**Motorcycle turn signal: product brief**

**Who and why**
- For the maker of a road motorcycle that carries four round amber indicators, each on an arm. Drivers must see the flash in daylight. Owners must be able to change a bulb at the roadside.
- One lamp must serve all four corners.

**Volume and cost**
- 100,000 lamps a year.
- Factory cost: 8 euros at most, with leads.

**Must fit**
- Bracket: plate 2.5 to 4 mm thick, with a 21 mm hole that has two flats 16 mm apart.
- Mounting thread: M10 x 1.25, like the machine's other fittings.
- Harness: 4 mm bullet connectors, feed and return. The painted frame can't serve as return.
- Bulb: 12 V, 23 W, BA15s. Cap 15.2 mm; glass up to 26.5 mm; length up to 52.5 mm.

**Size and mass**
- Head: at most 90 mm across and 95 mm deep.
- Lamp centre at least 105 mm out from the bracket; whole lamp at most 210 mm along the arm.
- Mass: 450 g at most.

**Use**
- Lit area from the front: at least 22.6 cm², the US minimum. Some light to the side.
- Aim adjustable by 30° each way. A 3 N m twist must not shift it for good.
- A head that works loose must not drop off on the road.
- No lasting bend from 100 N on the back of the head, or from 100 N on the bulb during a change.
- Bulb change with one cross-head screwdriver, aim untouched.
- Engine vibration must not kill filaments.
- Rain, spray and road salt: water that gets in must run out.
- Bright metal look, to match the trim.

**Maker**
- Motorcycle lamp maker. Hand assembly; no tool with more than two side cores.

**Design reasoning**

**What the lamp has to carry**

The bulb draws 23 W / 12 V = 1.9 A, which is easy for 0.75 mm² wire. The mechanical loads matter more. A 100 N push on the back of the head acts more than 105 mm from the bracket, so the arm sees over 10 N m. The 3 N m twist has to pass through every joint between head and bracket. Vibration comes the other way, from bracket to filament.

**Which way the bulb lies**

I first consider laying the bulb across the head, to make it shallow. From filament to the back of the socket I need 48 mm: 31.8 to the pins, 6 to the foot, and the rest for contact, spring and floor. The head may be 90 mm across, so its radius is 45 mm at most, and a crosswise socket sticks out of the side. The bulb therefore lies along the lamp's axis, in a bowl with a neck behind it. The head comes to 82 mm deep.

**How large the lens must be**

The middle of the lens gathers direct light with Fresnel rings out to 15 mm radius, which is 7 cm². Around them, 102 small pillows, each 4.8 mm across, spread the reflector's beam: another 18 cm². That makes about 25 cm². On a lens 10 mm smaller, the pillows beyond 27 mm radius go, at most 64 remain and the total falls to 18.6 cm² or less, under the limit. So the lens is 80 mm across. Ribs inside its skirt spread light sideways.

**An arm that doesn't shake the filament**

A rubber arm would isolate well. But one 30 mm thick and 105 mm long, in rubber of about 5.5 MPa, droops 4.5 mm and tilts almost 4° under a 260 g head, before anyone touches it. A steel arm bolted straight to the bracket holds its aim but passes all the vibration on. I take a steel stalk and put the rubber at the bracket: one damper on each side of the plate.

The stalk is 12 mm tube with a 5 mm bore for the feed wire. Twelve millimetres leaves a 1 mm shoulder above the M10 stud. With 100 N at the lamp's centre, the tube sees 100 x 109 / 165 mm³ = 66 MPa at the flange's collar. The stud is the weak place. With its two flats and its bore it has a section modulus of about 90 mm³, so 100 x 114.5 / 90 = 127 MPa. Tightening the nut to 15 N m gives 7.5 kN, or 140 MPa more on 53.6 mm². The sum is about 267 MPa against 355 MPa for S355, as if the stud carried everything without help from its sleeve. In the thread only about 41 mm² is left, so the nut's pull alone makes 183 MPa there, but less of the bending gets that far. If half of the 12 N m at the bracket passes through the inner damper, it adds 6,000 / 60 mm³ = 100 MPa, which makes 283 MPa.

The nut must not crush the rubber. A spacer sleeve, 16.7 mm long, takes the nut's force between a flange on the stalk and the ground eyelet under the backing washer. The dampers are 16.7 mm thick together when free. With a 2.5 mm bracket they get 15.0 mm of room, a squeeze of 10%; with 4 mm they get 13.5 mm, a squeeze of 19%.

Flats carry the twist from bracket to rubber, rubber to sleeve and sleeve to stud. The sleeve is 18 mm wide, more than the 16 mm between the bracket's flats, so even with torn rubber the lamp turns only about 20°.

**Holding the aim**

A grub screw would hold the head, but it dents the stalk, and a small correction later slips back into the dent. I use a slit lug closed by an M6 pinch bolt. At 5 N m the bolt pulls 5 / (0.2 x 0.006) = 4,200 N. With friction of 0.15 on two sides at 6 mm radius, that holds about 7.5 N m. If half the force goes into bending the lug, 3.7 N m is left.

The bolt also crosses a groove in the stalk and lies 0.9 mm deep in it. A slack head can turn, but it can't slide off until the bolt is out. Yet a head goes slack because this very bolt has, and vibration can then wind it out past its spring washer. So the bolt has a nylon locking patch with a drag of at least 0.3 N m. Even at 130 times gravity, a slack 260 g head presses on the bolt with 0.26 x 9.81 x 130 = 330 N, and friction of 0.15 at its 3 mm radius turns it with 0.15 N m at most, half the drag. The drag is measured as the bolt runs in and added to the 5 N m, so that the clamp keeps its grip. The patch wears with use: a slack bolt that fingers can turn must be replaced.

**One casting for bowl, reflector and clamp**

A pressed steel bowl needs a separate reflector, a welded clamp and bosses for the screws. The 8 euro limit speaks against that pile of parts. A zinc die casting gives all of them in one piece, takes bright chrome, and its plated inside is the reflector: three conical facets that follow parabolas about the filament. Chromed plastic would be lighter, but it would creep more under the bolt and couldn't carry the return current through its wall. The die needs two slides. Draft is mostly 1 to 2°, and the neck's wall is about 1.8 mm, thinned to 1.1 mm behind the feed wire's channel. Threads, slit and the finished clamp bore are machined afterwards.

**Socket and circuit**

The shell is drawn steel with two J-shaped slots. The bulb goes in, turns 30° and drops 1 mm into its notches. A spring of 0.8 mm wire, 4.5 mm compressed at about 2.65 N/mm, holds it with 12 N. For an 8 g bulb, with about 1.2 g of disc and contact behind it, that is about 130 g of acceleration before it lifts. A phenolic disc carries the brass contact and keeps it clear of the spring. A stamped retainer holds the shell on two bosses in the bowl.

The return runs through shell, retainer, housing, stalk, flange and sleeve to the ground eyelet, because rubber insulates the stalk from the bracket. The washer above the eyelet is keyed to the stud, so the nut can't drag the eyelet round. Outside the stalk a lever splice joins the feed wire to the lead that ends in its bullet.

**Making the rest**

At 100,000 a year the lens is injection-moulded acrylic, with all optics open along the tool's pull. The sleeve has one section throughout, so it can be pressed and sintered, which saves turning and milling it. The flange is cold-headed and welded to the turned stalk, and the two are chromed together. Retainer and washer are stamped; dampers and bushes are compression-moulded EPDM. Bulb, screws, nut, spring washers, grommet, eyelet, terminals and splice are bought.

**Assembly**

1. Rivet the contact into its disc and solder in the feed wire. Thread the wire through spring and shell, push the disc in, and stake two dimples that keep it there.
2. Lead the wire down the neck's channel and out through the clamp bore. Screw the socket in.
3. Fit bulb, gasket and lens, with two M3 screws.
4. Slide sleeve, dampers, eyelet and washers onto the flanged stalk, and run the nut on.
5. Draw the wire through stalk and bushes, press the bushes home, push the stalk into the lug and fit the pinch bolt.
6. Crimp the bullets, close the splice, and test light and return.

**Check against the brief**

- Head: met, 82 mm across with its lug (limit 90), and 82 mm deep (limit 95).
- Reach: met, about 120 mm from lamp centre to bracket, where 105 is the least. Overall length: met, 189.5 mm of 210.
- Mass: about 405 g by estimate, against 450 g; to be weighed.
- Bracket, thread, bulb and harness: met. The outer damper's spigot is 21 mm across with flats 16 mm apart, the stud is M10 x 1.25 and the bullets are 4 mm. The shell is 15.4 mm wide inside for the 15.2 mm cap, and the 26.5 mm glass passes between screw heads 30.4 mm apart. The nut is fully engaged, with 3.4 mm of stud beyond it. The longest bulb clears the lens by about 8 mm; whether the acrylic keeps its shape in that heat is to be tested.
- Lit area: 25 cm² of optics, against 22.6. Whether the reflector fills every pillow, the flash's strength in daylight, and the light to the side, are to be tested.
- Aim range: met. Only the wire limits it, to about half a turn each way.
- 3 N m twist: the clamp holds 3.7 N m by calculation; to be tested with the rubber, which gives and springs back. The grip is friction in zinc, which creeps, so the bolt may want retightening in service. Bending the lug takes as much force as before, so with a tenth of the bolt's pull gone, only 3 N m is left: the loss must be measured before release, and if it is greater, the lug needs a larger bolt.
- Loose head: met by calculation. The groove keeps the head on only while the bolt is in its hole, and the patch keeps it there, with 0.3 N m of drag against 0.15 N m.
- 100 N on the head: met for the stalk, at 267 MPa in the plain stud and about 283 MPa in the thread, against 355 MPa; the flange's seat and weld are to be tested. The mount will rock, since 12 N m exceeds what the dampers' preload resists. Its return is to be tested.
- 100 N on the bulb: to be tested. Each retainer ear sees at most 50 N x 5 mm / 2.4 mm³ = 104 MPa, but the retainer's ring is only 2.2 mm wide and leans on the welded shell.
- Bulb change: met, two cross-head screws, clamp untouched.
- Filament life: to be tested.
- Water: to be tested. The lamp is splash-proof only. It drains through two notches in the lens, which is turned over on two of the four corners, where the housing stands the other way up. The gasket is squeezed 30%, as much as I want for sponge.
- One lamp for four corners: met, by that turned lens.
- Salt: to be tested. Look: met, by chrome on housing, stalk and flange.
- Tooling: met, two slides.
- Cost: not costed yet. Quotes for parts, plating, leads and assembly must be added up against the 8 euros before any tool is ordered. The single casting, the sintered sleeve and the bought hardware serve it.

design.py (build123d, millimetres) builds the pieces and their assembly, and ends with product, the parts list, where each made piece names the folder of its shop programs. Its other words: bodies: what moves as one, the first standing still; joins: how the copies of a body hold; joints: a tree, each at 0 in the pose drawn; after: joints that move first; holds_by: the pair that keeps a setting, or hand, or load; stops: copies that meet at the end of a range; followers: pushed along until they touch; springs: their two ends; cables: drawn only; order: each copy with the way it comes from, and how far; show: about six seconds of the product at work; stands: false if it is held, hung or bolted down; mounted: what a wall, door or bench holds; set: formed after fitting; comes_out: pulls right out; part_of: the larger machine; yearly: how many are made in a year; spec: the ratings, loads, sizes and flows of such a product; turn: leaves its place by turning; lead: screwed in along its way; aside: pushed off its place meanwhile.

FILE: design.py
from math import hypot, radians, sin, sqrt, tan

from build123d import *

# The lamp's own axes: x along the stalk, z back along the bulb from the lens joint, y down.

# Housing
RIM_R, BAND_H, WALL = 39.5, 7, 1.8
BOWL_MID = (27.6, 19.2)  # radius and depth halfway along the bowl's curve
NECK_R, NECK_Z, END_R, END_Z = 14, 29.5, 12, 63
DRAFT = 1.5
RECESS_R, SEAT_R, SEAT_Z = 38, 35, 3.7  # recess and gasket seat
FACETS = [(34.8, 27, 19), (26.8, 20, 20), (19.8, 14.5, 21.5)]  # reflector: outer radius, inner radius, focal length
THROAT_Z, BOTTOM_Z = 28.5, 61.5  # the neck's inside
RIB_AT, RIB_Z, RIB_R = 10.9, 40, (1.2, 3.2)  # three ribs centre the socket's end in the neck
CHANNEL_W, CHANNEL_WALL, CHANNEL_BEND = 9, 1.1, 2.5  # the feed wire's way from the neck's end to the stalk
SCREW_Y, POST_D, POST_L = 32, 7, 14  # the lower screw and both posts
LAND_D, LAND_Z = 5.4, 1.6  # the posts' ends pass through the gasket and stop the lens
BOSS_Y, BOSS_Z = 18, 17.5  # bosses for the retainer
M3, M3_CLEAR, M3_DRILL = 3, 3.4, 2.5
SCREW_HOLES, RUN_OUT = [(SCREW_Y, LAND_Z, 8.8), (BOSS_Y, BOSS_Z, 5.3)], 1.5  # place, mouth and length of the threads
LUG_X, LUG_Z, LUG_W, LUG_DRAFT = 42, 5.5, 18.6, 1
POCKET_W, POCKET_H, POCKET_Z = 13.5, 5, 10.8
STALK_D, STALK_Z = 12, 23.5
BORE_X, BORE_LEAD, BORE_BOSS_D = 25, 0.5, 16  # step in the clamp bore, its lead-in, and its boss in the bowl
PASSAGE_D, PASSAGE_L, PASSAGE_DRAFT = 7.5, 3, 2  # from the wire's channel into the bore
EAR_R, EAR_ARC, SADDLE_R, BOLT_Z = 9, 170, 5, 31.5
BOLT_X = LUG_X - EAR_R
M6, M6_CLEAR = 6, 6.6  # the pinch bolt is tightened to 5 N m above its patch's drag
LOCK_M3, LOCK_M6 = (6.2, 3.1, 0.8), (11.8, 6.1, 1.6)  # DIN 127 B: outside, bore, thickness
SPOT_D, SPOT_Y = 13, 8.6  # a flat seat for the washer on the drafted flank
SLIT_W, SAW_D, SAW_AT = 1.6, 50, (39, 49.3)  # sawn slit

# Lens and gasket
BEAD_R, BEAD_H = 40, 2.2
SKIRT_R, SHOULDER_R, SHOULDER_Z, CROWN_Z, LENS_WALL = 39.4, 38.2, -14.5, -19, 2.4
SHOULDER_ROUND, FACE_T = 4, 2
SPIGOT_R, SPIGOT_IN, SPIGOT_H = 37.8, 36.3, LAND_Z
FLUTES, FLUTE_R, FLUTE_H, FLUTE_L, FLUTE_LEAN = 120, 1.2, 0.3, 15, 2  # inside the skirt
RINGS, RING_W, RING_CURVE = 6, 2.5, 22  # Fresnel rings gather the filament's direct light
PILLOW_PITCH, PILLOW_R, PILLOW_FIELD = 5, 4, 32  # pillows round them spread the reflector's beam
PILLAR_D, PILLAR_L, COLLAR_D, WELL_D, WELL_L, WELL_Z = 6.5, 18, 9, 6.4, 8, -11
DRAIN_W, DRAIN_H, DRAIN_X = 4, 1.5, 8  # a notch each side of the lower pillar; the lens is turned over for the other side's lamp
GASKET_R, GASKET_T, GASKET_WEB, GASKET_HOLE = 37.9, 3, 3.1, LAND_D + 0.2  # sponge, drawn free; its seat squeezes it by 30%

# Bulb: BA15s cap to IEC 60061
CAP_D, CAP_L, PIN_D, PIN_R, PIN_UP = 15.2, 19, 2, 8.5, 6
GLASS_D, BULB_L = 25.5, 49
FOOT_Z = 44  # so deep that the longest bulb, 52.5, clears the lens by 8
PIN_Z = FOOT_Z - PIN_UP
FILAMENT_Z = PIN_Z - 31.8  # light centre of an S25 bulb

# Socket for the BA15s cap
SOCKET_D, SOCKET_T, SOCKET_FLANGE, DRAW_R, FLOOR_HOLE = 15.4, 0.7, 23, 1.4, 4
SLOT_W, SLOT_REACH = 2.6, 1.5
TWIST, NOTCH = 30, 1  # the pins pass a lip and drop so far into their notches
PUSH = NOTCH + (SLOT_W - PIN_D) / 2
SOCKET_TURN = 90  # its slots lie away from the feed wire
RETAINER_T, RETAINER_R, RETAINER_W, RETAINER_Z, RISER_Y, EAR_W = 1.2, 1, 24, 24, 13.6, 10
RETAINER_HOLE = SOCKET_D + 2 * (SOCKET_T + DRAW_R)
MOUTH_Z = RETAINER_Z - SOCKET_T
CONTACT_D, CONTACT_H, CONTACT_ROUND = 5, 1, 0.7
SHANK_D, TAIL_D, TAIL_H = 3, 4.2, 0.5
CORE_HOLE, CORE_L, INSULATION_HOLE = 1.4, 2.5, 2.1  # the contact takes the wire's core, and behind it the insulation
DISC_D, DISC_T, CROWN_D, CUP_D, HUB_D, HUB_H = 15.1, 1.5, 13.4, 10, 6.4, 2.5
RIM_FROM, RIM_TO = 3.7, 6  # the disc is a cup over the spring, guided by its rim
DISC_Z, GRIP = FOOT_Z + CONTACT_H, DISC_T + HUB_H
LIFT, SINK = 2.5, 1.8  # the disc's travel each way from where the locked bulb holds it
DIMPLE_R, DIMPLE_H, DIMPLE_Z = 1.6, 0.7, DISC_Z  # two dimples, staked once the disc is in, keep it captive
SPRING_D, SPRING_WIRE, SPRING_L, SPRING_FREE, SPRING_COILS = 8.5, 0.8, 7, 11.5, 3
FLOOR_Z = DISC_Z + DISC_T + SPRING_L

# Stalk and rubber mount
SHOULDER_X, TIP_X = 112, 148
SEAT_D = STALK_D - 0.12  # with both plated, 0.03 to 0.1 of play in the clamp's H7 bore
BOLT_GROOVE_R = 3.25  # the pinch bolt lies in this groove, so that a slack head can't come off
STALK_BORE, END_CHAMFER, BORE_CHAMFER = 5, 0.8, 0.4
M10, M10_PITCH, THREAD_L = 10, 1.25, 17  # mounting thread M10 x 1.25, tightened to 15 N m
NUT_H, LOCK_M10 = 8.4, (18.1, 10.2, 2.2)  # ISO 4032 and DIN 127 B
STUD_FLATS, RUN_OUT_R, STUD_PLAY = 8.5, 2.5, 0.2  # flats key sleeve and washer to the stalk
WASHER_D, FLANGE_T, WASHER_T = 24, 2.5, 2
FLANGE_HUB_D, FLANGE_NOSE_D, FLANGE_HUB_L = 20, 15, 3  # the collar where the flange is welded on
SPANNER = 22  # the flange is held by two flats while the nut is turned
OUTER_D, INNER_D, DAMPER_T, GROOVE_W, PAD_D, PAD_T = 34, 33, 5.5, 4, 26, 2.5
GROOVE_D, KEY_W = 21, 16  # the bracket's hole and its two flats
NEST, NEST_DEPTH = 0.5, 2  # the spigot nests in the inner damper: on a bracket 2.5 to 4 thick the rubber gives 10 to 19%
SQUEEZE = 1.6  # each damper is drawn free, so far into its washer
SLEEVE_D, SLEEVE_FLATS = 18, 12.5  # keyed in the rubber, and too wide to turn in the bracket's hole
EYELET_D, EYELET_T, EYELET_L, EYELET_UP, EYELET_ANGLE = 18, 0.8, 18, 1.4, 48  # the eyelet's barrel lies under the mount
STACK_X = SHOULDER_X + FLANGE_T
WASHER_X = STACK_X + 2 * DAMPER_T + GROOVE_W + PAD_T
EYELET_X = WASHER_X - EYELET_T  # behind the keyed washer, where the nut can't drag it round
WIRE_D = 2
BUSH_D, BUSH_L, BUSH_HEAD_D, BUSH_HEAD_T, BUSH_BORE = 5.3, 8, 7, 1.5, 1.7  # drawn free: tight in the stalk and on the wire

BULLET_D, BULLET_L, BARREL_L = 4, 9, 8  # 4 mm vehicle bullet
BULLET_SLEEVE_D, FEED_SLEEVE_L, GROUND_SLEEVE_L, CRIMP_W = 4.4, 18, 14, 6.5
BLOCK_W, BLOCK_L, BLOCK_H = 13, 19, 14.5
POLE_X, ENTRY_Z = 2.8, 2.5  # the splice's wire entries
SLOPE = 10.6

UP = (Align.CENTER, Align.CENTER, Align.MIN)
DOWN = (Align.CENTER, Align.CENTER, Align.MAX)


def lean(height, angle=DRAFT):
    return height * tan(radians(angle))


def corner(sketch, x, y):
    return sketch.vertices().sort_by_distance((x, y, 0))[0]


def pair(y, z=0):
    return Locations((0, y, z), (0, -y, z))


def double_d(d, flats):
    """A circle with a flat at +y and at -y."""
    with BuildSketch(mode=Mode.PRIVATE) as outline:
        Circle(d / 2)
        Rectangle(d + 1, flats, mode=Mode.INTERSECT)
    return outline.sketch


def make_pocket():
    """Cores the lug out between the stalk and the rim."""
    with BuildPart() as pocket:
        with BuildSketch(Plane.YZ.offset(LUG_X)):
            with Locations((0, POCKET_Z)):
                RectangleRounded(POCKET_W, POCKET_H, 2)
        extrude(amount=-12, taper=2)
    return pocket.part


def make_bowl():
    """The housing's outside: bowl, neck and clamp lug."""
    with BuildPart() as lug:
        with BuildSketch(Plane.XZ):
            with BuildLine():
                ear = CenterArc((BOLT_X, BOLT_Z), EAR_R, 0, EAR_ARC)
                saddle = JernArc(ear @ 1, ear % 1, SADDLE_R, 90 - EAR_ARC)
                Polyline(saddle @ 1, (0, (saddle @ 1).Y), (0, LUG_Z), (LUG_X, LUG_Z), ear @ 0)
            make_face()
        extrude(amount=LUG_W, both=True)
        with BuildSketch(Plane.YZ):
            with Locations((0, LUG_Z)):
                Trapezoid(LUG_W, END_Z, 90 - LUG_DRAFT, align=(Align.CENTER, Align.MIN))
        extrude(amount=2 * LUG_X, mode=Mode.INTERSECT)
        flanks = lug.faces().sort_by(Axis.Y)
        fillet([e for e in flanks[0].edges() + flanks[-1].edges() if e.center().X > 1 and e.center().Z > LUG_Z + 1], 1)
        add(make_pocket(), mode=Mode.SUBTRACT)
    with BuildPart() as bowl:
        with BuildSketch(Plane.YZ) as half:
            with BuildLine():
                band = (RIM_R - lean(BAND_H), BAND_H)
                Polyline((NECK_R, NECK_Z), (END_R, END_Z), (0, END_Z), (0, 0), (RIM_R, 0), band)
                ThreePointArc(band, BOWL_MID, (NECK_R, NECK_Z))
            make_face()
            fillet([corner(half, END_R, END_Z), corner(half, *band)], 2)
            fillet(corner(half, NECK_R, NECK_Z), 1)
        revolve(axis=Axis.Z)
        add(lug.part)
        fillet(bowl.edges(Select.NEW), 0.8)
    return bowl.part


def make_channel():
    """A groove down the neck's wall that bends toward the stalk."""
    bend, mouth = (NECK_R - CHANNEL_WALL + 0.1, STALK_Z + PASSAGE_D / 2 + 0.25), (BORE_X - 1.5, BOSS_Z - 4)
    with BuildPart() as channel:
        with BuildSketch(Plane.XZ) as half:
            Polygon((0, mouth[1]), mouth, (BORE_X - 2, bend[1]), bend, (END_R - CHANNEL_WALL, BOTTOM_Z), (0, BOTTOM_Z), align=None)
            fillet(corner(half, *bend), CHANNEL_BEND)
            fillet(corner(half, END_R, BOTTOM_Z), 2)
        revolve(axis=Axis.Z)
        with BuildSketch(Plane.YZ):
            with Locations((0, mouth[1])):
                Trapezoid(CHANNEL_W, END_Z - mouth[1], 90 - DRAFT, align=(Align.CENTER, Align.MIN))
        extrude(amount=BORE_X, mode=Mode.INTERSECT)
    return channel.part


def make_room():
    """The housing's inside. Its plated wall is the reflector: each facet is a chord of a parabola about the filament."""
    reflector = [(r, FILAMENT_Z + focus - r**2 / (4 * focus)) for *radii, focus in FACETS for r in radii]
    throat, bottom = (NECK_R - WALL, THROAT_Z), (END_R - WALL + 0.1, BOTTOM_Z)
    with BuildPart() as room:
        with BuildSketch(Plane.XZ) as half:
            Polygon((0, 0), (RECESS_R + 0.1, 0), (RECESS_R, SEAT_Z), (SEAT_R, SEAT_Z), *reflector, throat, bottom, (0, BOTTOM_Z), align=None)
            fillet([corner(half, *throat), corner(half, *bottom)], 1.5)
            fillet([corner(half, *p) for p in [(RECESS_R, SEAT_Z), *reflector]], 0.4)
        revolve(axis=Axis.Z)
        with BuildSketch(Plane.XY.offset(SEAT_Z)):
            with PolarLocations(SCREW_Y + POST_D / 2, 2, 90):
                SlotCenterToCenter(POST_D, POST_D)
        extrude(amount=POST_L, taper=-DRAFT, mode=Mode.SUBTRACT)
        fillet([e for e in room.edges(Select.NEW) if e.center().Z > SEAT_Z + 0.1], 0.3)
        with pair(SCREW_Y, LAND_Z):
            Cone(LAND_D / 2, LAND_D / 2 + lean(SEAT_Z), SEAT_Z, align=UP, mode=Mode.SUBTRACT)
        with pair(BOSS_Y, BOSS_Z):
            Cone(POST_D / 2, POST_D / 2 + lean(POST_L, 2), POST_L, align=UP, mode=Mode.SUBTRACT)
        with Locations((0, 0, RIB_Z)), PolarLocations(RIB_AT, 3, 60):
            Cone(*RIB_R, END_Z - RIB_Z, align=UP, mode=Mode.SUBTRACT)
        with Locations(Location((BORE_X - PASSAGE_L, 0, STALK_Z), (0, 90 - DRAFT, 0))):
            Cylinder(BORE_BOSS_D / 2, LUG_X - BORE_X, align=UP, mode=Mode.SUBTRACT)
        add(make_channel())
    return room.part


def make_housing():
    with BuildPart() as housing:
        add(make_bowl())
        add(make_room(), mode=Mode.SUBTRACT)
        with Locations(Location((BORE_X, 0, STALK_Z), (0, 90, 0))):
            Cylinder(STALK_D / 2, LUG_X, align=UP, mode=Mode.SUBTRACT)
            Cone(PASSAGE_D / 2 - lean(PASSAGE_L, PASSAGE_DRAFT), PASSAGE_D / 2, PASSAGE_L, align=DOWN, mode=Mode.SUBTRACT)
        with Locations(Location((LUG_X, 0, STALK_Z), (0, 90, 0))):
            Cone(STALK_D / 2, STALK_D / 2 + BORE_LEAD, BORE_LEAD, align=DOWN, mode=Mode.SUBTRACT)
        with Locations(Location((BOLT_X, 0, BOLT_Z), (90, 0, 0))):
            Cylinder(M6 / 2, 2 * LUG_W, mode=Mode.SUBTRACT)
            Cylinder(M6_CLEAR / 2, LUG_W, align=UP, mode=Mode.SUBTRACT)
            with Locations((0, 0, SPOT_Y)):
                Cylinder(SPOT_D / 2, 1, align=UP, mode=Mode.SUBTRACT)
        with BuildSketch(Plane.XZ):
            with Locations(SAW_AT):
                Circle(SAW_D / 2)
        extrude(amount=SLIT_W / 2, both=True, mode=Mode.SUBTRACT)
        for y, z, thread in SCREW_HOLES:
            with pair(y, z):
                Cylinder(M3 / 2, thread, align=UP, mode=Mode.SUBTRACT)
                Cylinder(M3_DRILL / 2, thread + RUN_OUT, align=UP, mode=Mode.SUBTRACT)
    return housing.part


def make_lens_outside():
    with BuildPart() as outside:
        with BuildSketch(Plane.XZ) as half:
            with BuildLine():
                Polyline((0, CROWN_Z), (0, SPIGOT_H), (SPIGOT_R - 0.1, SPIGOT_H), (SPIGOT_R, 0), (BEAD_R, 0),
                         (BEAD_R - lean(BEAD_H), -BEAD_H), (SKIRT_R, -BEAD_H), (SHOULDER_R, SHOULDER_Z))
                TangentArc((0, CROWN_Z), (SHOULDER_R, SHOULDER_Z), tangent=(1, 0))
            make_face()
            fillet(corner(half, SHOULDER_R, SHOULDER_Z), SHOULDER_ROUND)
        revolve(axis=Axis.Z)
    return outside.part


def make_lens_inside():
    """The room in the lens, between its optics, flutes and screw pillars."""
    rise = SHOULDER_Z - CROWN_Z
    dome = (SHOULDER_R**2 + rise**2) / (2 * rise) - FACE_T
    crown = CROWN_Z + FACE_T
    depth = lambda r: crown + dome - sqrt(dome**2 - r**2)
    edge = SHOULDER_R - LENS_WALL
    spots = [PILLOW_PITCH * (Vector(i, 0) + Vector(j, 0).rotate(Axis.Z, 60)) for i in range(-8, 9) for j in range(-8, 9)]
    spots = [p for p in spots if RINGS * RING_W + PILLOW_PITCH / 2 < p.length < PILLOW_FIELD
             and hypot(p.X, abs(p.Y) - SCREW_Y) > COLLAR_D / 2 + 3]
    with BuildPart() as inside:
        with BuildSketch(Plane.XZ) as half:
            with BuildLine():
                Polyline((0, crown), (0, SPIGOT_H), (SPIGOT_IN, SPIGOT_H), (edge, depth(edge)))
                TangentArc((0, crown), (edge, depth(edge)), tangent=(1, 0))
            make_face()
            fillet(corner(half, edge, depth(edge)), SHOULDER_ROUND - LENS_WALL)
            teeth = []
            for k in range(RINGS):
                inner, outer = k * RING_W, (k + 1) * RING_W
                root = depth(outer) + 0.1
                teeth += [(inner + 0.1 * bool(k), root + RING_W * (inner + outer) / 2 / RING_CURVE), (outer, root)]
            Polygon((0, CROWN_Z), (RINGS * RING_W + 0.5, CROWN_Z), *teeth[::-1], align=None, mode=Mode.SUBTRACT)
        revolve(axis=Axis.Z)
        with Locations(*[Plane((p.X, p.Y, depth(p.length) - 0.05), z_dir=(-p.X, -p.Y, dome)) for p in spots]):
            Sphere(PILLOW_R, arc_size1=52, align=UP, mode=Mode.SUBTRACT)
        flutes = [p for p in PolarLocations(SPIGOT_IN + FLUTE_R - FLUTE_H, FLUTES) if abs(p.position.X) > COLLAR_D / 2]
        with Locations(*flutes), Locations(Location((0, 0, SPIGOT_H + 0.1), (0, FLUTE_LEAN, 0))):
            Cylinder(FLUTE_R, FLUTE_L, align=DOWN, mode=Mode.SUBTRACT)
        with pair(SCREW_Y, SPIGOT_H):
            Cone(PILLAR_D / 2 + lean(PILLAR_L, 1), PILLAR_D / 2, PILLAR_L, align=DOWN, mode=Mode.SUBTRACT)
        with BuildSketch(Plane.XY.offset(SPIGOT_H)):  # ribs tie the pillars to the skirt
            with pair(SPIGOT_IN):
                Rectangle(LENS_WALL - 0.6, PILLAR_D)
        extrude(amount=-PILLAR_L, taper=-1, mode=Mode.SUBTRACT)
        with pair(SCREW_Y, WELL_Z + 2):
            Cone(COLLAR_D / 2 + lean(WELL_L), COLLAR_D / 2, WELL_L, align=DOWN, mode=Mode.SUBTRACT)
    return inside.part


def make_wells():
    with BuildPart() as wells:
        with pair(SCREW_Y, WELL_Z):
            Cone(WELL_D / 2 + lean(WELL_L), WELL_D / 2, WELL_L, align=DOWN)
    return wells.part


def make_lens():
    with BuildPart() as lens:
        add(make_lens_outside())
        add(make_lens_inside(), mode=Mode.SUBTRACT)
        add(make_wells(), mode=Mode.SUBTRACT)
        with pair(SCREW_Y, WELL_Z):
            Cone(M3_CLEAR / 2, M3_CLEAR / 2 + lean(PILLAR_L, 0.6), PILLAR_L, align=UP, mode=Mode.SUBTRACT)
        with BuildSketch(Plane.XZ):
            with Locations((-DRAIN_X, -DRAIN_H), (DRAIN_X, -DRAIN_H)):
                Trapezoid(DRAIN_W + 0.5, DRAIN_H + SPIGOT_H + 0.5, 86, rotation=180, align=(Align.CENTER, Align.MAX))
        extrude(amount=-BEAD_R, mode=Mode.SUBTRACT)
    return lens.part


def make_gasket():
    with BuildPart() as gasket:
        with BuildSketch(mode=Mode.PRIVATE) as window:
            Circle(GASKET_R - GASKET_WEB)
            with pair(SCREW_Y):
                Circle(GASKET_HOLE / 2 + GASKET_WEB, mode=Mode.SUBTRACT)
            fillet([v for v in window.vertices() if abs(v.Y) > SCREW_Y], 1.5)
        with BuildSketch():
            Circle(GASKET_R)
            add(window.sketch, mode=Mode.SUBTRACT)
            with pair(SCREW_Y):
                Circle(GASKET_HOLE / 2, mode=Mode.SUBTRACT)
        extrude(amount=GASKET_T)
    return gasket.part


def bayonet_slot():
    """One J slot as seen from the side: straight in, level across, and back into the pin's notch."""
    y, seat = (SOCKET_D + SOCKET_T) / 2 * sin(radians(TWIST / 2)), PIN_Z + (SLOT_W - PIN_D) / 2
    path = (-y, MOUTH_Z - 1), (-y, seat + NOTCH), (y, seat + NOTCH), (y, seat)
    with BuildSketch(mode=Mode.PRIVATE) as slot:
        for a, b in zip(path, path[1:]):
            SlotCenterPoint((Vector(a) + Vector(b)) / 2, b, SLOT_W)
    return slot.sketch


def make_cup(flange_r):
    r, t = SOCKET_D / 2, SOCKET_T
    with BuildPart() as cup:
        with BuildSketch(Plane.XZ) as half:
            Polygon((flange_r, MOUTH_Z), (flange_r, RETAINER_Z), (r + t, RETAINER_Z), (r + t, FLOOR_Z + t),
                    (0, FLOOR_Z + t), (0, FLOOR_Z), (r, FLOOR_Z), (r, MOUTH_Z), align=None)
            fillet([corner(half, r + t, RETAINER_Z), corner(half, r, FLOOR_Z)], DRAW_R)
            fillet([corner(half, r, MOUTH_Z), corner(half, r + t, FLOOR_Z + t)], DRAW_R + t)
        revolve(axis=Axis.Z)
    return cup.part


def make_socket_blank():
    with BuildPart() as blank:
        add(make_cup(SOCKET_FLANGE / 2))
        Hole(FLOOR_HOLE / 2, 2 * FLOOR_Z)
        for turn in 0, 180:
            with BuildSketch(Plane.YZ.rotated((0, 0, turn)).offset(SOCKET_D / 2)):
                add(bayonet_slot())
            extrude(amount=SLOT_REACH, both=True, mode=Mode.SUBTRACT)
    return blank.part


def make_socket():
    with BuildPart() as socket:
        add(make_socket_blank())
        with PolarLocations(SOCKET_D / 2 - DIMPLE_H, 2), Locations(Location((0, 0, DIMPLE_Z), (0, -90, 0))):
            Sphere(DIMPLE_R, arc_size1=20, align=DOWN)
            with Locations((0, 0, -SOCKET_T)):
                Sphere(DIMPLE_R - SOCKET_T, align=DOWN, mode=Mode.SUBTRACT)
    return socket.part


def retainer_plan(half_length):
    """The retainer's outline: a ring with two arms."""
    with BuildSketch(mode=Mode.PRIVATE) as plan:
        Circle(RETAINER_W / 2)
        SlotOverall(2 * half_length, EAR_W, rotation=90)
        fillet([v for v in plan.vertices() if 1 < abs(v.Y) < RETAINER_W / 2], RETAINER_T)
    return plan.sketch

def make_retainer():
    t, end = RETAINER_T, BOSS_Y + EAR_W / 2
    with BuildPart() as retainer:
        with BuildSketch(Plane.YZ) as side:
            Polygon((0, RETAINER_Z), (RISER_Y - t, RETAINER_Z), (RISER_Y - t, BOSS_Z - t), (end, BOSS_Z - t),
                    (end, BOSS_Z), (RISER_Y, BOSS_Z), (RISER_Y, RETAINER_Z + t), (0, RETAINER_Z + t), align=None)
            fillet([corner(side, RISER_Y - t, RETAINER_Z), corner(side, RISER_Y, BOSS_Z)], RETAINER_R)
            fillet([corner(side, RISER_Y, RETAINER_Z + t), corner(side, RISER_Y - t, BOSS_Z - t)], RETAINER_R + t)
            mirror(about=Plane.YZ)
        extrude(amount=RETAINER_W, both=True)
        with BuildSketch():
            add(retainer_plan(end))
            Circle(RETAINER_HOLE / 2, mode=Mode.SUBTRACT)
            with pair(BOSS_Y):
                Circle(M3_CLEAR / 2, mode=Mode.SUBTRACT)
        extrude(amount=NECK_Z, mode=Mode.INTERSECT)
    return retainer.part


def make_disc():
    with BuildPart() as disc:
        Cone(CROWN_D / 2, CROWN_D / 2 + lean(RIM_FROM), RIM_FROM, align=UP)
        with Locations((0, 0, RIM_FROM)):
            Cylinder(DISC_D / 2, RIM_TO - RIM_FROM, align=UP)
        with Locations((0, 0, DISC_T)):
            Cone(CUP_D / 2, CUP_D / 2 + lean(RIM_TO, 3), RIM_TO, align=UP, mode=Mode.SUBTRACT)
            Cone(HUB_D / 2, HUB_D / 2 - 0.3, HUB_H, align=UP)
        Hole(SHANK_D / 2 + 0.05)
    return disc.part


def make_contact():
    with BuildPart() as contact:
        Cylinder(CONTACT_D / 2, CONTACT_H, align=DOWN)
        fillet(contact.edges().sort_by(Axis.Z)[0], CONTACT_ROUND)
        Cylinder(SHANK_D / 2, GRIP, align=UP)
        with Locations((0, 0, GRIP)):
            Cylinder(TAIL_D / 2, TAIL_H, align=UP)  # the tail, rolled over the disc
        Cylinder(CORE_HOLE / 2, CORE_L, align=UP, mode=Mode.SUBTRACT)  # the feed wire is soldered in here
        with Locations((0, 0, CORE_L)):
            Cylinder(INSULATION_HOLE / 2, GRIP, align=UP, mode=Mode.SUBTRACT)
    return contact.part


def make_tube(d, bore, length):
    with BuildPart() as tube:
        Cylinder(d / 2, length, align=UP)
        Hole(bore / 2)
    return tube.part


def make_spring():
    return make_tube(SPRING_D, SPRING_D - 2 * SPRING_WIRE, SPRING_L)


def stud_hole():
    return double_d(M10 + STUD_PLAY, STUD_FLATS + STUD_PLAY)


def make_sleeve():
    with BuildPart() as sleeve:
        with BuildSketch():
            add(double_d(SLEEVE_D, SLEEVE_FLATS))
            fillet(vertices(), 1)
            add(stud_hole(), mode=Mode.SUBTRACT)
        extrude(amount=EYELET_X - STACK_X)
    return sleeve.part


def make_flange():
    """Its hub reaches over the stalk's shoulder."""
    with BuildPart() as flange:
        with BuildSketch():
            add(double_d(WASHER_D, SPANNER))
        extrude(amount=FLANGE_T)
        Cone(FLANGE_NOSE_D / 2, FLANGE_HUB_D / 2, FLANGE_HUB_L, align=DOWN)
        Cylinder((STALK_D + STUD_PLAY) / 2, FLANGE_HUB_L, align=DOWN, mode=Mode.SUBTRACT)
        Hole((M10 + STUD_PLAY) / 2)
    return flange.part


def make_washer():
    with BuildPart() as washer:
        with BuildSketch():
            Circle(WASHER_D / 2)
            add(stud_hole(), mode=Mode.SUBTRACT)
        extrude(amount=WASHER_T)
    return washer.part


def make_stalk():
    with BuildPart() as stalk:
        for d, start, end in (SEAT_D, BORE_X, LUG_X), (STALK_D, LUG_X, SHOULDER_X), (M10, SHOULDER_X, TIP_X):
            with Locations((0, 0, start - BORE_X)):
                Cylinder(d / 2, end - start, align=UP)
        chamfer([stalk.edges().sort_by(Axis.Z)[k] for k in (0, -1)], END_CHAMFER)
        Hole(STALK_BORE / 2)
        chamfer(stalk.edges().filter_by(GeomType.CIRCLE).group_by(SortBy.RADIUS)[0], BORE_CHAMFER)
        with Locations((0, 0, BOLT_X - BORE_X)):
            Torus(BOLT_Z - STALK_Z, BOLT_GROOVE_R, mode=Mode.SUBTRACT)
        with BuildSketch(Plane.YZ):  # the flats run out inside the flange
            with Locations(*[(side * (STUD_FLATS / 2 + RUN_OUT_R), (STACK_X + TIP_X) / 2 - BORE_X) for side in (-1, 1)]):
                SlotCenterToCenter(TIP_X - STACK_X, 2 * RUN_OUT_R, rotation=90)
        extrude(amount=M10, both=True, mode=Mode.SUBTRACT)
    return stalk.part


def make_damper(d, pad=0):
    """A rubber ring on the sleeve's flats; its face toward +z bears on the motorcycle's bracket."""
    with BuildPart() as damper:
        Cylinder(d / 2, DAMPER_T, align=UP)
        fillet(damper.edges().filter_by(GeomType.CIRCLE), 1.2)
        if pad:
            Cylinder(PAD_D / 2, pad, align=DOWN)
            fillet(damper.edges().sort_by(Axis.Z)[0], 0.8)
        with BuildSketch(Plane.XY.offset(-pad)):
            Circle(WASHER_D / 2 - 0.2)
            if not pad:  # it bears on the flange, between the spanner flats
                Rectangle(d, SPANNER - 0.4, mode=Mode.INTERSECT)
        extrude(amount=-SQUEEZE)
        with BuildSketch():
            add(double_d(SLEEVE_D, SLEEVE_FLATS))
        extrude(amount=d, both=True, mode=Mode.SUBTRACT)
    return damper.part


def make_outer_damper():
    with BuildPart() as damper:
        add(make_damper(OUTER_D))
        with BuildSketch(Plane.XY.offset(DAMPER_T)):  # a spigot keys it in the bracket
            add(double_d(GROOVE_D, KEY_W))
            add(double_d(SLEEVE_D, SLEEVE_FLATS), mode=Mode.SUBTRACT)
        extrude(amount=GROOVE_W + NEST)
    return damper.part


def make_inner_damper():
    with BuildPart() as damper:
        add(make_damper(INNER_D, PAD_T))
        with BuildSketch(Plane.XY.offset(DAMPER_T)):
            add(double_d(GROOVE_D, KEY_W))
        extrude(amount=-NEST_DEPTH, mode=Mode.SUBTRACT)
        with BuildSketch(Plane.XY.offset(EYELET_T - PAD_T)):  # a seat for the eyelet and its neck
            Circle(EYELET_D / 2 + 0.2)
            Rectangle(EYELET_L, 4, rotation=180 + EYELET_ANGLE, align=(Align.MIN, Align.CENTER))
        extrude(amount=-PAD_T, mode=Mode.SUBTRACT)
    return damper.part


def make_bush():
    """Plugs an end of the stalk, grips the feed wire and keeps it off the steel."""
    with BuildPart() as bush:
        Cylinder(BUSH_D / 2, BUSH_L, align=UP)
        chamfer(bush.edges().sort_by(Axis.Z)[-1], 0.7)
        Cylinder(BUSH_HEAD_D / 2, BUSH_HEAD_T, align=DOWN)
        fillet(bush.edges().sort_by(Axis.Z)[0], 0.8)
        Hole(BUSH_BORE / 2)
    return bush.part


# Bought parts
def make_bulb_cap():
    with BuildPart() as cap:
        with BuildSketch(Plane.XZ):
            Polygon((0, 0), (2.5, 0), (5, -1.7), (CAP_D / 2, -2.5), (CAP_D / 2, -CAP_L), (0, -CAP_L), align=None)
        revolve(axis=Axis.Z)
        with Locations((0, 0, -PIN_UP)):
            Cylinder(PIN_D / 2, 2 * PIN_R, rotation=(0, 90, 0))
    return cap.part


def make_bulb_glass():
    r = GLASS_D / 2
    with BuildPart() as glass:
        with Locations((0, 0, r - BULB_L)):
            Sphere(r)
        with Locations((0, 0, -CAP_L)):
            Cone(r - 2, CAP_D / 2 - 0.6, 12, align=DOWN)
    return glass.part


def make_grommet():  # keeps the feed wire off the edge of the socket's floor
    with BuildPart() as grommet:
        Cylinder(FLOOR_HOLE / 2, 1, align=UP)
        with Locations((0, 0, -0.6), (0, 0, 1.6)):
            Cylinder(3.25, 1.2)
        Hole(1.25)
    return grommet.part


def make_screw(length):
    """ISO 7045 M3."""
    with BuildPart() as screw:
        Cylinder(2.8, 2.4, align=UP)
        fillet(screw.edges().sort_by(Axis.Z)[-1], 1.3)
        Cylinder(M3 / 2, length, align=DOWN)
        with Locations((0, 0, 2.4)), PolarLocations(0, 2, 0, 180):
            Box(3, 0.7, 1.4, align=DOWN, mode=Mode.SUBTRACT)
    return screw.part


def make_hexagon(flats, height):
    with BuildPart() as hexagon:
        Cylinder(flats * 0.58, height, align=UP)
        chamfer(hexagon.edges().filter_by(GeomType.CIRCLE), flats * 0.06)
        with BuildSketch():
            RegularPolygon(flats / 2, 6, major_radius=False)
        extrude(amount=height, mode=Mode.INTERSECT)
    return hexagon.part


def make_bolt():
    """ISO 4017 M6 x 20."""
    with BuildPart() as bolt:
        add(make_hexagon(10, 4))
        Cylinder(M6 / 2, 20, align=DOWN)
    return bolt.part


def make_nut():
    """ISO 4032 M10 x 1.25."""
    with BuildPart() as nut:
        add(make_hexagon(16, NUT_H))
        Hole(M10 / 2)
    return nut.part


def make_spring_washer(d, bore, t):
    """DIN 127 B, pressed flat."""
    with BuildPart() as washer:
        add(make_tube(d, bore, t))
        with Locations(Location((d / 2, 0, t / 2), (30, 0, 0))):
            Box(d - bore + 1, 0.4, 4 * t, mode=Mode.SUBTRACT)
    return washer.part


def make_eyelet():
    with BuildPart() as eyelet:
        with BuildSketch():
            Circle(EYELET_D / 2)
            Rectangle(EYELET_L - 4, 3, align=(Align.MIN, Align.CENTER))
            Circle(5.25, mode=Mode.SUBTRACT)
        extrude(amount=EYELET_T)
        with Locations(Location((EYELET_L, 0, EYELET_UP), (0, 90, 0))):
            Cylinder(1.7, 5, align=DOWN)
            Cylinder(1.1, 3, align=DOWN, mode=Mode.SUBTRACT)
    return eyelet.part


def make_bullet():
    """Points along +z; its crimp barrel lies below z = 0."""
    with BuildPart() as bullet:
        Cylinder(BULLET_D / 2, BULLET_L, align=UP)
        fillet(bullet.edges().sort_by(Axis.Z)[-1], 1.8)
        with Locations((0, 0, 3)):
            Torus(BULLET_D / 2 + 0.5, 0.9, mode=Mode.SUBTRACT)
        Cylinder(1.5, BARREL_L, align=DOWN)
    return bullet.part


def make_bullet_sleeve(length, crimped=False):
    r = BULLET_SLEEVE_D / 2
    with BuildPart() as sleeve:
        Cylinder(r, length * 0.6, align=DOWN)
        with Locations((0, 0, -length * 0.6)):
            Cone(1.9, r, length * 0.4, align=DOWN)
        if crimped:  # the pliers leave it spread
            with Locations((0, 0, -length / 2)):
                Cylinder(CRIMP_W / 2, 3.6, rotation=(0, 90, 0))
        Hole(1.5)
    return sleeve.part


def make_connector():
    with BuildPart() as block:
        with BuildSketch() as plan:
            Rectangle(BLOCK_W, BLOCK_L)
            chamfer(plan.vertices().group_by(Axis.Y)[-1], 4)
            chamfer(plan.vertices().group_by(Axis.Y)[0], 1.5)
        extrude(amount=BLOCK_H)
        with BuildSketch(Plane.XY.offset(BLOCK_H)):  # test slots
            with Locations((1, 2.5)):
                Rectangle(8, 3)
            with Locations((1.5, 6), (1.5, -3.5)):
                Rectangle(0.8, 3.5)
        extrude(amount=-2, mode=Mode.SUBTRACT)
        with Locations(*[Location((x, -BLOCK_L / 2, ENTRY_Z), (-90, 0, 0)) for x in (-POLE_X, POLE_X)]):
            Cylinder(1.5, 6, align=UP, mode=Mode.SUBTRACT)
    return block.part


def make_lever():
    with BuildPart() as lever:
        Box(4, 1.2, 8, align=(Align.CENTER, Align.MAX, Align.MIN))
        fillet(lever.edges().group_by(Axis.Y)[0], 0.5)
    return lever.part


LAMP = Pos(0, 0, BEAD_R) * Rot(0, SLOPE, 0) * Rot(-90, 0, 0)
SOCKET = LAMP * Rot(0, 0, SOCKET_TURN)
BULB = SOCKET * Pos(0, 0, FOOT_Z) * Rot(0, 0, TWIST / 2)
BOLT = LAMP * Pos(BOLT_X, -SPOT_Y, BOLT_Z) * Rot(90, 0, 0)
EARS = [LAMP * Pos(0, y, BOSS_Z - RETAINER_T) * Rot(180, 0, 0) for y in (-BOSS_Y, BOSS_Y)]
FEED_BULLET = Pos(-19.5, 112.5, 2.2) * Rot(0, 0, 126) * Rot(0, 90, 0)
GROUND_BULLET = Pos(1.5, 103.5, 2.2) * Rot(0, 0, 224) * Rot(0, 90, 0)
BLOCK = Pos(163.5, 43.5, 0) * Rot(0, 0, -10)


def on_stalk(x):
    return LAMP * Pos(x, 0, STALK_Z) * Rot(0, 90, 0)


EYELET = on_stalk(EYELET_X) * Rot(0, 0, 180 - EYELET_ANGLE)

if __name__ == "__main__":
    small_washer, bullet, lever = make_spring_washer(*LOCK_M3), make_bullet(), make_lever()
    lens_screw, socket_screw, bush = make_screw(20), make_screw(6), make_bush()
    assembly = Compound(children=[
        on_stalk(BORE_X) * make_stalk(),  # Stalk-1
        on_stalk(SHOULDER_X) * make_flange(),  # Stop flange-1
        on_stalk(STACK_X) * make_sleeve(),  # Spacer sleeve-1
        on_stalk(STACK_X) * make_outer_damper(),  # Outer damper-1
        on_stalk(WASHER_X - PAD_T) * Rot(180, 0, 0) * make_inner_damper(),  # Inner damper-1
        EYELET * make_eyelet(),  # Ground eyelet-1
        on_stalk(WASHER_X) * make_washer(),  # Backing washer-1
        on_stalk(WASHER_X + WASHER_T) * make_spring_washer(*LOCK_M10),  # Nut lock washer-1
        on_stalk(WASHER_X + WASHER_T + LOCK_M10[2]) * Rot(0, 0, 30) * make_nut(),  # Mounting nut-1
        *[end * bush for end in (on_stalk(BORE_X), on_stalk(TIP_X) * Rot(180, 0, 0))],  # Wire bush
        LAMP * make_housing(),  # Housing-1
        BOLT * make_spring_washer(*LOCK_M6),  # Spring washer-1
        BOLT * Pos(0, 0, LOCK_M6[2]) * Rot(0, 0, 15) * make_bolt(),  # Pinch bolt-1
        LAMP * make_retainer(),  # Socket retainer-1
        SOCKET * make_socket(),  # Socket shell-1
        *[ear * small_washer for ear in EARS],  # Retainer lock washer
        *[ear * Pos(0, 0, LOCK_M3[2]) * socket_screw for ear in EARS],  # Retainer screw
        LAMP * Pos(0, 0, FLOOR_Z) * make_grommet(),  # Grommet-1
        LAMP * Pos(0, 0, DISC_Z + DISC_T) * make_spring(),  # Contact spring-1
        LAMP * Pos(0, 0, DISC_Z) * make_disc(),  # Insulating disc-1
        LAMP * Pos(0, 0, DISC_Z) * make_contact(),  # Centre contact-1
        BULB * make_bulb_cap(),  # Bulb cap-1
        BULB * make_bulb_glass(),  # Bulb glass-1
        LAMP * Pos(0, 0, SPIGOT_H) * make_gasket(),  # Lens gasket-1
        LAMP * make_lens(),  # Lens-1
        *[LAMP * Pos(0, y, WELL_Z) * Rot(180, 0, 0) * lens_screw for y in (-SCREW_Y, SCREW_Y)],  # Lens screw
        BLOCK * make_connector(),  # Splice connector-1
        *[BLOCK * Pos(x, -BLOCK_L / 2, 5) * lever for x in (-POLE_X, POLE_X)],  # Connector lever
        FEED_BULLET * bullet,  # Feed bullet-1
        FEED_BULLET * make_bullet_sleeve(FEED_SLEEVE_L),  # Feed sleeve-1
        GROUND_BULLET * bullet,  # Ground bullet-1
        GROUND_BULLET * make_bullet_sleeve(GROUND_SLEEVE_L, crimped=True),  # Ground sleeve-1
    ])


def at(x, y, z, frame=LAMP):
    return list((frame * Pos(x, y, z)).position)


def way(x, y, z, frame=LAMP):
    return list((frame * Pos(x, y, z)).position - frame.position)


def on_floor(*points):
    return [["mount", [x, y, 1.3]] for x, y in points]


def into(bullet, sleeve):
    return [["mount", at(0, 0, -z, bullet), way(0, 0, 1, bullet)] for z in (sleeve, BARREL_L)]


BACK, FRONT, INWARD, OUTWARD = way(0, 0, 1), way(0, 0, -1), way(1, 0, 0), way(-1, 0, 0)
BULB_NAME = "bulb 12 V 23 W, BA15s"
SPLICE = "lever splice connector, 2 wires, 32 A"
FEED_END = "bullet terminal 4 mm, tinned, with sleeve, 10 A"
GROUND_END = "insulated bullet terminal 4 mm, blue, 1.5-2.5 mm2, 15 A"
product = {
    "name": "Motorcycle turn signal",
    "yearly": 100000,
    "pieces": {
        "Housing": {"folder": "housing", "material": "zinc", "finish": "chrome"},  # ZnAl4Cu1 under copper, nickel and chrome
        "Lens": {"folder": "lens", "material": "acrylic", "finish": "clear #f05000 plastic"},
        "Lens gasket": {"folder": "gasket", "material": "foam", "finish": "black rubber"},  # closed-cell EPDM sponge
        "Socket shell": {"folder": "socket", "material": "steel DC01", "finish": "zinc steel", "set": True},
        "Socket retainer": {"folder": "retainer", "material": "steel DC01", "finish": "zinc steel"},
        "Insulating disc": {"folder": "disc", "material": "bakelite", "finish": "brown plastic"},
        "Centre contact": {"folder": "contact", "material": "brass C260", "finish": "tin", "set": True},
        "Contact spring": {"folder": "spring", "material": "stainless steel 304", "finish": "stainless steel"},
        "Stalk": {"folder": "stalk", "material": "structural steel S355", "finish": "chrome"},
        "Stop flange": {"folder": "flange", "material": "cold-heading steel C10C", "finish": "chrome"},
        "Backing washer": {"folder": "washer", "material": "mild steel S235", "finish": "blackened steel"},  # black zinc plate
        "Spacer sleeve": {"folder": "sleeve", "material": "sintered steel", "finish": "zinc steel"},
        "Outer damper": {"folder": "outer_damper", "material": "rubber EPDM", "finish": "black rubber"},
        "Inner damper": {"folder": "inner_damper", "material": "rubber EPDM", "finish": "black rubber"},
        "Wire bush": {"folder": "bush", "material": "rubber EPDM", "finish": "black rubber"},
        "Pinch bolt": {"bought": "ISO4017 M6x20", "finish": "chrome"},  # with a nylon locking patch, drag at least 0.3 N m
        "Spring washer": {"bought": "spring lock washer M6, DIN 127 B, 6.1 x 11.8 x 1.6", "material": "zinc steel", "finish": "zinc steel", "grams": 0.9},
        "Retainer lock washer": {"bought": "spring lock washer M3, DIN 127 B, 3.1 x 6.2 x 0.8", "material": "zinc steel", "finish": "zinc steel", "grams": 0.1},
        "Nut lock washer": {"bought": "spring lock washer M10, DIN 127 B, 10.2 x 18.1 x 2.2", "material": "zinc steel", "finish": "blackened steel", "grams": 2.6},
        "Mounting nut": {"bought": "ISO4032 M10x1.25", "finish": "zinc steel"},
        "Lens screw": {"bought": "ISO7045 M3x20", "finish": "zinc steel"},  # with a nylon locking patch, tightened to 0.25 N m
        "Retainer screw": {"bought": "ISO7045 M3x6", "finish": "zinc steel"},
        "Bulb cap": {"bought": BULB_NAME, "material": "brass", "finish": "brass", "grams": 4},
        "Bulb glass": {"bought": BULB_NAME, "material": "glass", "finish": "clear", "grams": 4},
        "Grommet": {"bought": "silicone grommet for a 4 mm hole, 4 x 2.5, 1 mm panel", "material": "silicone", "finish": "black rubber", "grams": 0.1},
        "Ground eyelet": {"bought": "bare ring terminal M10, ring 18, 0.5-1.5 mm2", "material": "brass, tinned", "finish": "tin", "grams": 1.5},
        "Splice connector": {"bought": SPLICE, "material": "PA6", "finish": "#9a9a90 plastic", "grams": 2.6},
        "Connector lever": {"bought": SPLICE, "material": "PA6", "finish": "#e0500c plastic", "grams": 0.2},
        "Feed bullet": {"bought": FEED_END, "material": "brass, tinned", "finish": "tin", "grams": 0.6},
        "Feed sleeve": {"bought": FEED_END, "material": "PVC", "finish": "#6e6652 plastic", "grams": 0.2},
        "Ground bullet": {"bought": GROUND_END, "material": "brass", "finish": "brass", "grams": 0.6},
        "Ground sleeve": {"bought": GROUND_END, "material": "PVC", "finish": "#2a6470 plastic", "grams": 0.2},
    },
    "bodies": {
        "mount": ["Stalk-1"],
        "head": ["Housing-1", "Spring washer-1", "Socket retainer-1", "Socket shell-1", "Retainer lock washer-1", "Retainer lock washer-2",
                 "Retainer screw-1", "Retainer screw-2", "Grommet-1", "Contact spring-1", "Lens gasket-1", "Lens-1",
                 "Lens screw-1", "Lens screw-2"],
        "bolt": ["Pinch bolt-1"],
        "bulb": ["Bulb cap-1", "Bulb glass-1"],
        "plunger": ["Insulating disc-1", "Centre contact-1"],
    },
    # Besides these, the feed wire is soldered into the contact and gripped by the bushes, and bullets and eyelet are crimped on
    "joins": [["Stop flange-1", "Stalk-1", "weld"], ["Socket shell-1", "Socket retainer-1", "weld"],
              ["Centre contact-1", "Insulating disc-1", "stake"], ["Wire bush-1", "Stalk-1", "press"], ["Wire bush-2", "Stalk-1", "press"]],
    "joints": [
        {"name": "pinch", "type": "screw", "on": "head", "moves": "bolt", "at": at(BOLT_X, 0, BOLT_Z), "axis": way(0, -1, 0),
         "pitch": 1, "range": [0, 9 * 360], "comes_out": True},
        # No stop: only the twist of the feed wire limits the head, to about half a turn each way
        {"name": "aim", "type": "hinge", "on": "mount", "moves": "head", "at": at(LUG_X, 0, STALK_Z), "axis": INWARD,
         "after": {"pinch": 720}, "holds_by": ["Housing-1", "Stalk-1"]},
        # Worked with the lens unscrewed: push, then twist; at the end of the twist the bulb pulls straight out
        {"name": "bayonet", "type": "turn-slide", "on": "head", "moves": "bulb", "at": at(0, 0, PIN_Z), "axis": FRONT,
         "range": {"slide": [-PUSH, 0], "turn": [0, TWIST]}, "after": {"bayonet.slide": -PUSH}},
        {"name": "contact", "type": "slide", "on": "head", "moves": "plunger", "at": at(0, 0, DISC_Z), "axis": BACK, "range": [-LIFT, SINK]},
    ],
    "stops": [{"joint": "bayonet.slide", "at": 0, "between": ["Bulb cap-1", "Socket shell-1"]},
              {"joint": "bayonet.turn", "at": TWIST, "between": ["Bulb cap-1", "Socket shell-1"]}],  # the disc's stops are the shell's dimples and floor
    "followers": [{"joint": "contact", "between": ["Centre contact-1", "Bulb cap-1"], "toward": -1}],
    "springs": [{"copy": "Contact spring-1", "from": ["head", at(0, 0, FLOOR_Z)], "to": ["plunger", at(0, 0, DISC_Z + DISC_T)]}],

    # Fuse, switch and flasher are the motorcycle's. The return runs through shell, retainer, housing, clamp, stalk and nut.
    "cables": [
        {"d": WIRE_D, "finish": "black plastic", "through": [  # feed wire, 0.75 mm2, in thin-wall XLPE for 150 C, 1.9 across at most
            ["plunger", at(0, 0, DISC_Z + GRIP), BACK], ["head", at(0, 0, FLOOR_Z + 1.6), BACK], ["head", at(5, 0, FLOOR_Z + 5), INWARD],
            ["head", at(10, 0, FLOOR_Z - 1), FRONT], ["head", at(11.3, 0, NECK_Z + 1), FRONT], ["head", at(15.5, 0, STALK_Z + 2.2), way(3, 0, -1)],
            ["mount", at(BORE_X - BUSH_HEAD_T, 0, STALK_Z), INWARD], ["mount", at(TIP_X + BUSH_HEAD_T, 0, STALK_Z), INWARD],
            ["mount", [152.5, 27, 8.5], [1, 1, -0.9]], ["mount", at(POLE_X, 1 - BLOCK_L / 2, ENTRY_Z, BLOCK), way(1, 1.2, 0, BLOCK)]]},
        {"d": WIRE_D, "finish": "#5c5040 plastic", "through": [  # feed lead, 0.75 mm2
            ["mount", at(-POLE_X, 1 - BLOCK_L / 2, ENTRY_Z, BLOCK), way(-1, -1.2, 0, BLOCK)],
            *on_floor((154, 33), (145, 33.5), (125, 32.5), (97, 32), (66, 37), (37, 50.5), (18.5, 66), (3, 83.5)),
            *into(FEED_BULLET, FEED_SLEEVE_L)]},
        {"d": 2.4, "finish": "#2e2a12 plastic", "through": [  # ground lead, 1.5 mm2 in thin-wall PVC, which fills the crimps of both eyelet and blue bullet
            ["mount", at(EYELET_L - 2, 0, EYELET_UP, EYELET), way(1, 0, 0, EYELET)],
            *on_floor((142, 40), (149, 46), (156.5, 57.5), (159.5, 71.5), (157.5, 93.5), (151, 114.5), (133, 129), (110.5, 139.5), (83.5, 145.5),
                      (55.5, 146.5), (35.5, 139), (22, 126)),
            *into(GROUND_BULLET, GROUND_SLEEVE_L)]},
    ],
    "order": [
        {"put": ["Stalk-1"]},
        *[{"put": [name], "from": INWARD, "travel": 40} for name in (
            "Stop flange-1", "Spacer sleeve-1", "Outer damper-1", "Inner damper-1", "Ground eyelet-1", "Backing washer-1", "Nut lock washer-1",
            "Mounting nut-1", "Wire bush-2")],
        {"put": ["Wire bush-1"], "from": OUTWARD, "travel": 15},
        {"group": "plunger", "steps": [{"put": ["Insulating disc-1"]}, {"put": ["Centre contact-1"], "from": FRONT, "travel": 8}]},
        {"group": "shell", "steps": [
            {"put": ["Socket retainer-1"]},
            {"put": ["Socket shell-1"], "from": FRONT, "travel": 40},
            {"put": ["Grommet-1"], "from": BACK, "travel": 6}]},
        {"group": "socket", "steps": [
            {"put": ["@plunger"]},
            {"put": ["Contact spring-1"], "from": BACK, "travel": 10},
            {"put": ["@shell"], "from": BACK, "travel": 45}]},
        {"group": "bulb", "steps": [{"put": ["Bulb cap-1", "Bulb glass-1"]}]},
        {"group": "head", "steps": [
            {"put": ["Housing-1"]},
            {"put": ["@socket"], "from": FRONT, "travel": 60},
            {"put": ["Retainer lock washer-1", "Retainer lock washer-2"], "from": FRONT, "travel": 25},
            {"put": ["Retainer screw-1", "Retainer screw-2"], "from": FRONT, "travel": 25},
            {"put": ["@bulb"], "path": [way(0, 0, PUSH), way(0, 0, -50)], "lead": -PUSH * 360 / TWIST, "at": at(0, 0, PIN_Z),  # push and twist as one move
             "aside": {"Centre contact-1": way(0, 0, PUSH), "Insulating disc-1": way(0, 0, PUSH)}},
            {"put": ["Lens gasket-1"], "from": FRONT, "travel": 15},
            {"put": ["Lens-1"], "from": FRONT, "travel": 15},
            {"put": ["Lens screw-1", "Lens screw-2"], "from": FRONT, "travel": 30}]},
        {"put": ["@head"], "from": OUTWARD, "travel": 25},
        {"put": ["Spring washer-1"], "from": way(0, -1, 0), "travel": 35},
        {"put": ["Pinch bolt-1"], "from": way(0, -1, 0), "travel": 35},
        {"put": ["Splice connector-1", "Connector lever-1", "Connector lever-2"], "from": [0, 0, 1], "travel": 20},
        {"put": ["Feed bullet-1", "Feed sleeve-1"], "from": [0, 0, 1], "travel": 10},
        {"put": ["Ground bullet-1", "Ground sleeve-1"], "from": [0, 0, 1], "travel": 10},
    ],
    "show": [{"move": {"pinch": 720}, "seconds": 0.6}, {"move": {"aim": -30}, "seconds": 0.8},
             {"move": {"aim": 0}, "seconds": 0.8}, {"move": {"pinch": 0}, "seconds": 0.6},
             *[{"light": on, "seconds": 0.4} for on in (True, False) * 4 + (True,)]],
    "stands": False,
    "mounted": ["Outer damper-1", "Inner damper-1"],
    "part_of": "motorcycle",
    "spec": {"volts": 12, "watts": 23, "mates": [["Stalk-1", "M10x1.25"]],
             "loads": [{"on": "Housing-1", "newtons": 100, "way": FRONT, "at": at(0, 0, END_Z)}, {"joint": "aim", "newton_metres": 3},
                       {"on": "Socket shell-1", "newtons": 100, "way": BACK, "at": at(0, 0, FLOOR_Z)}]},
}
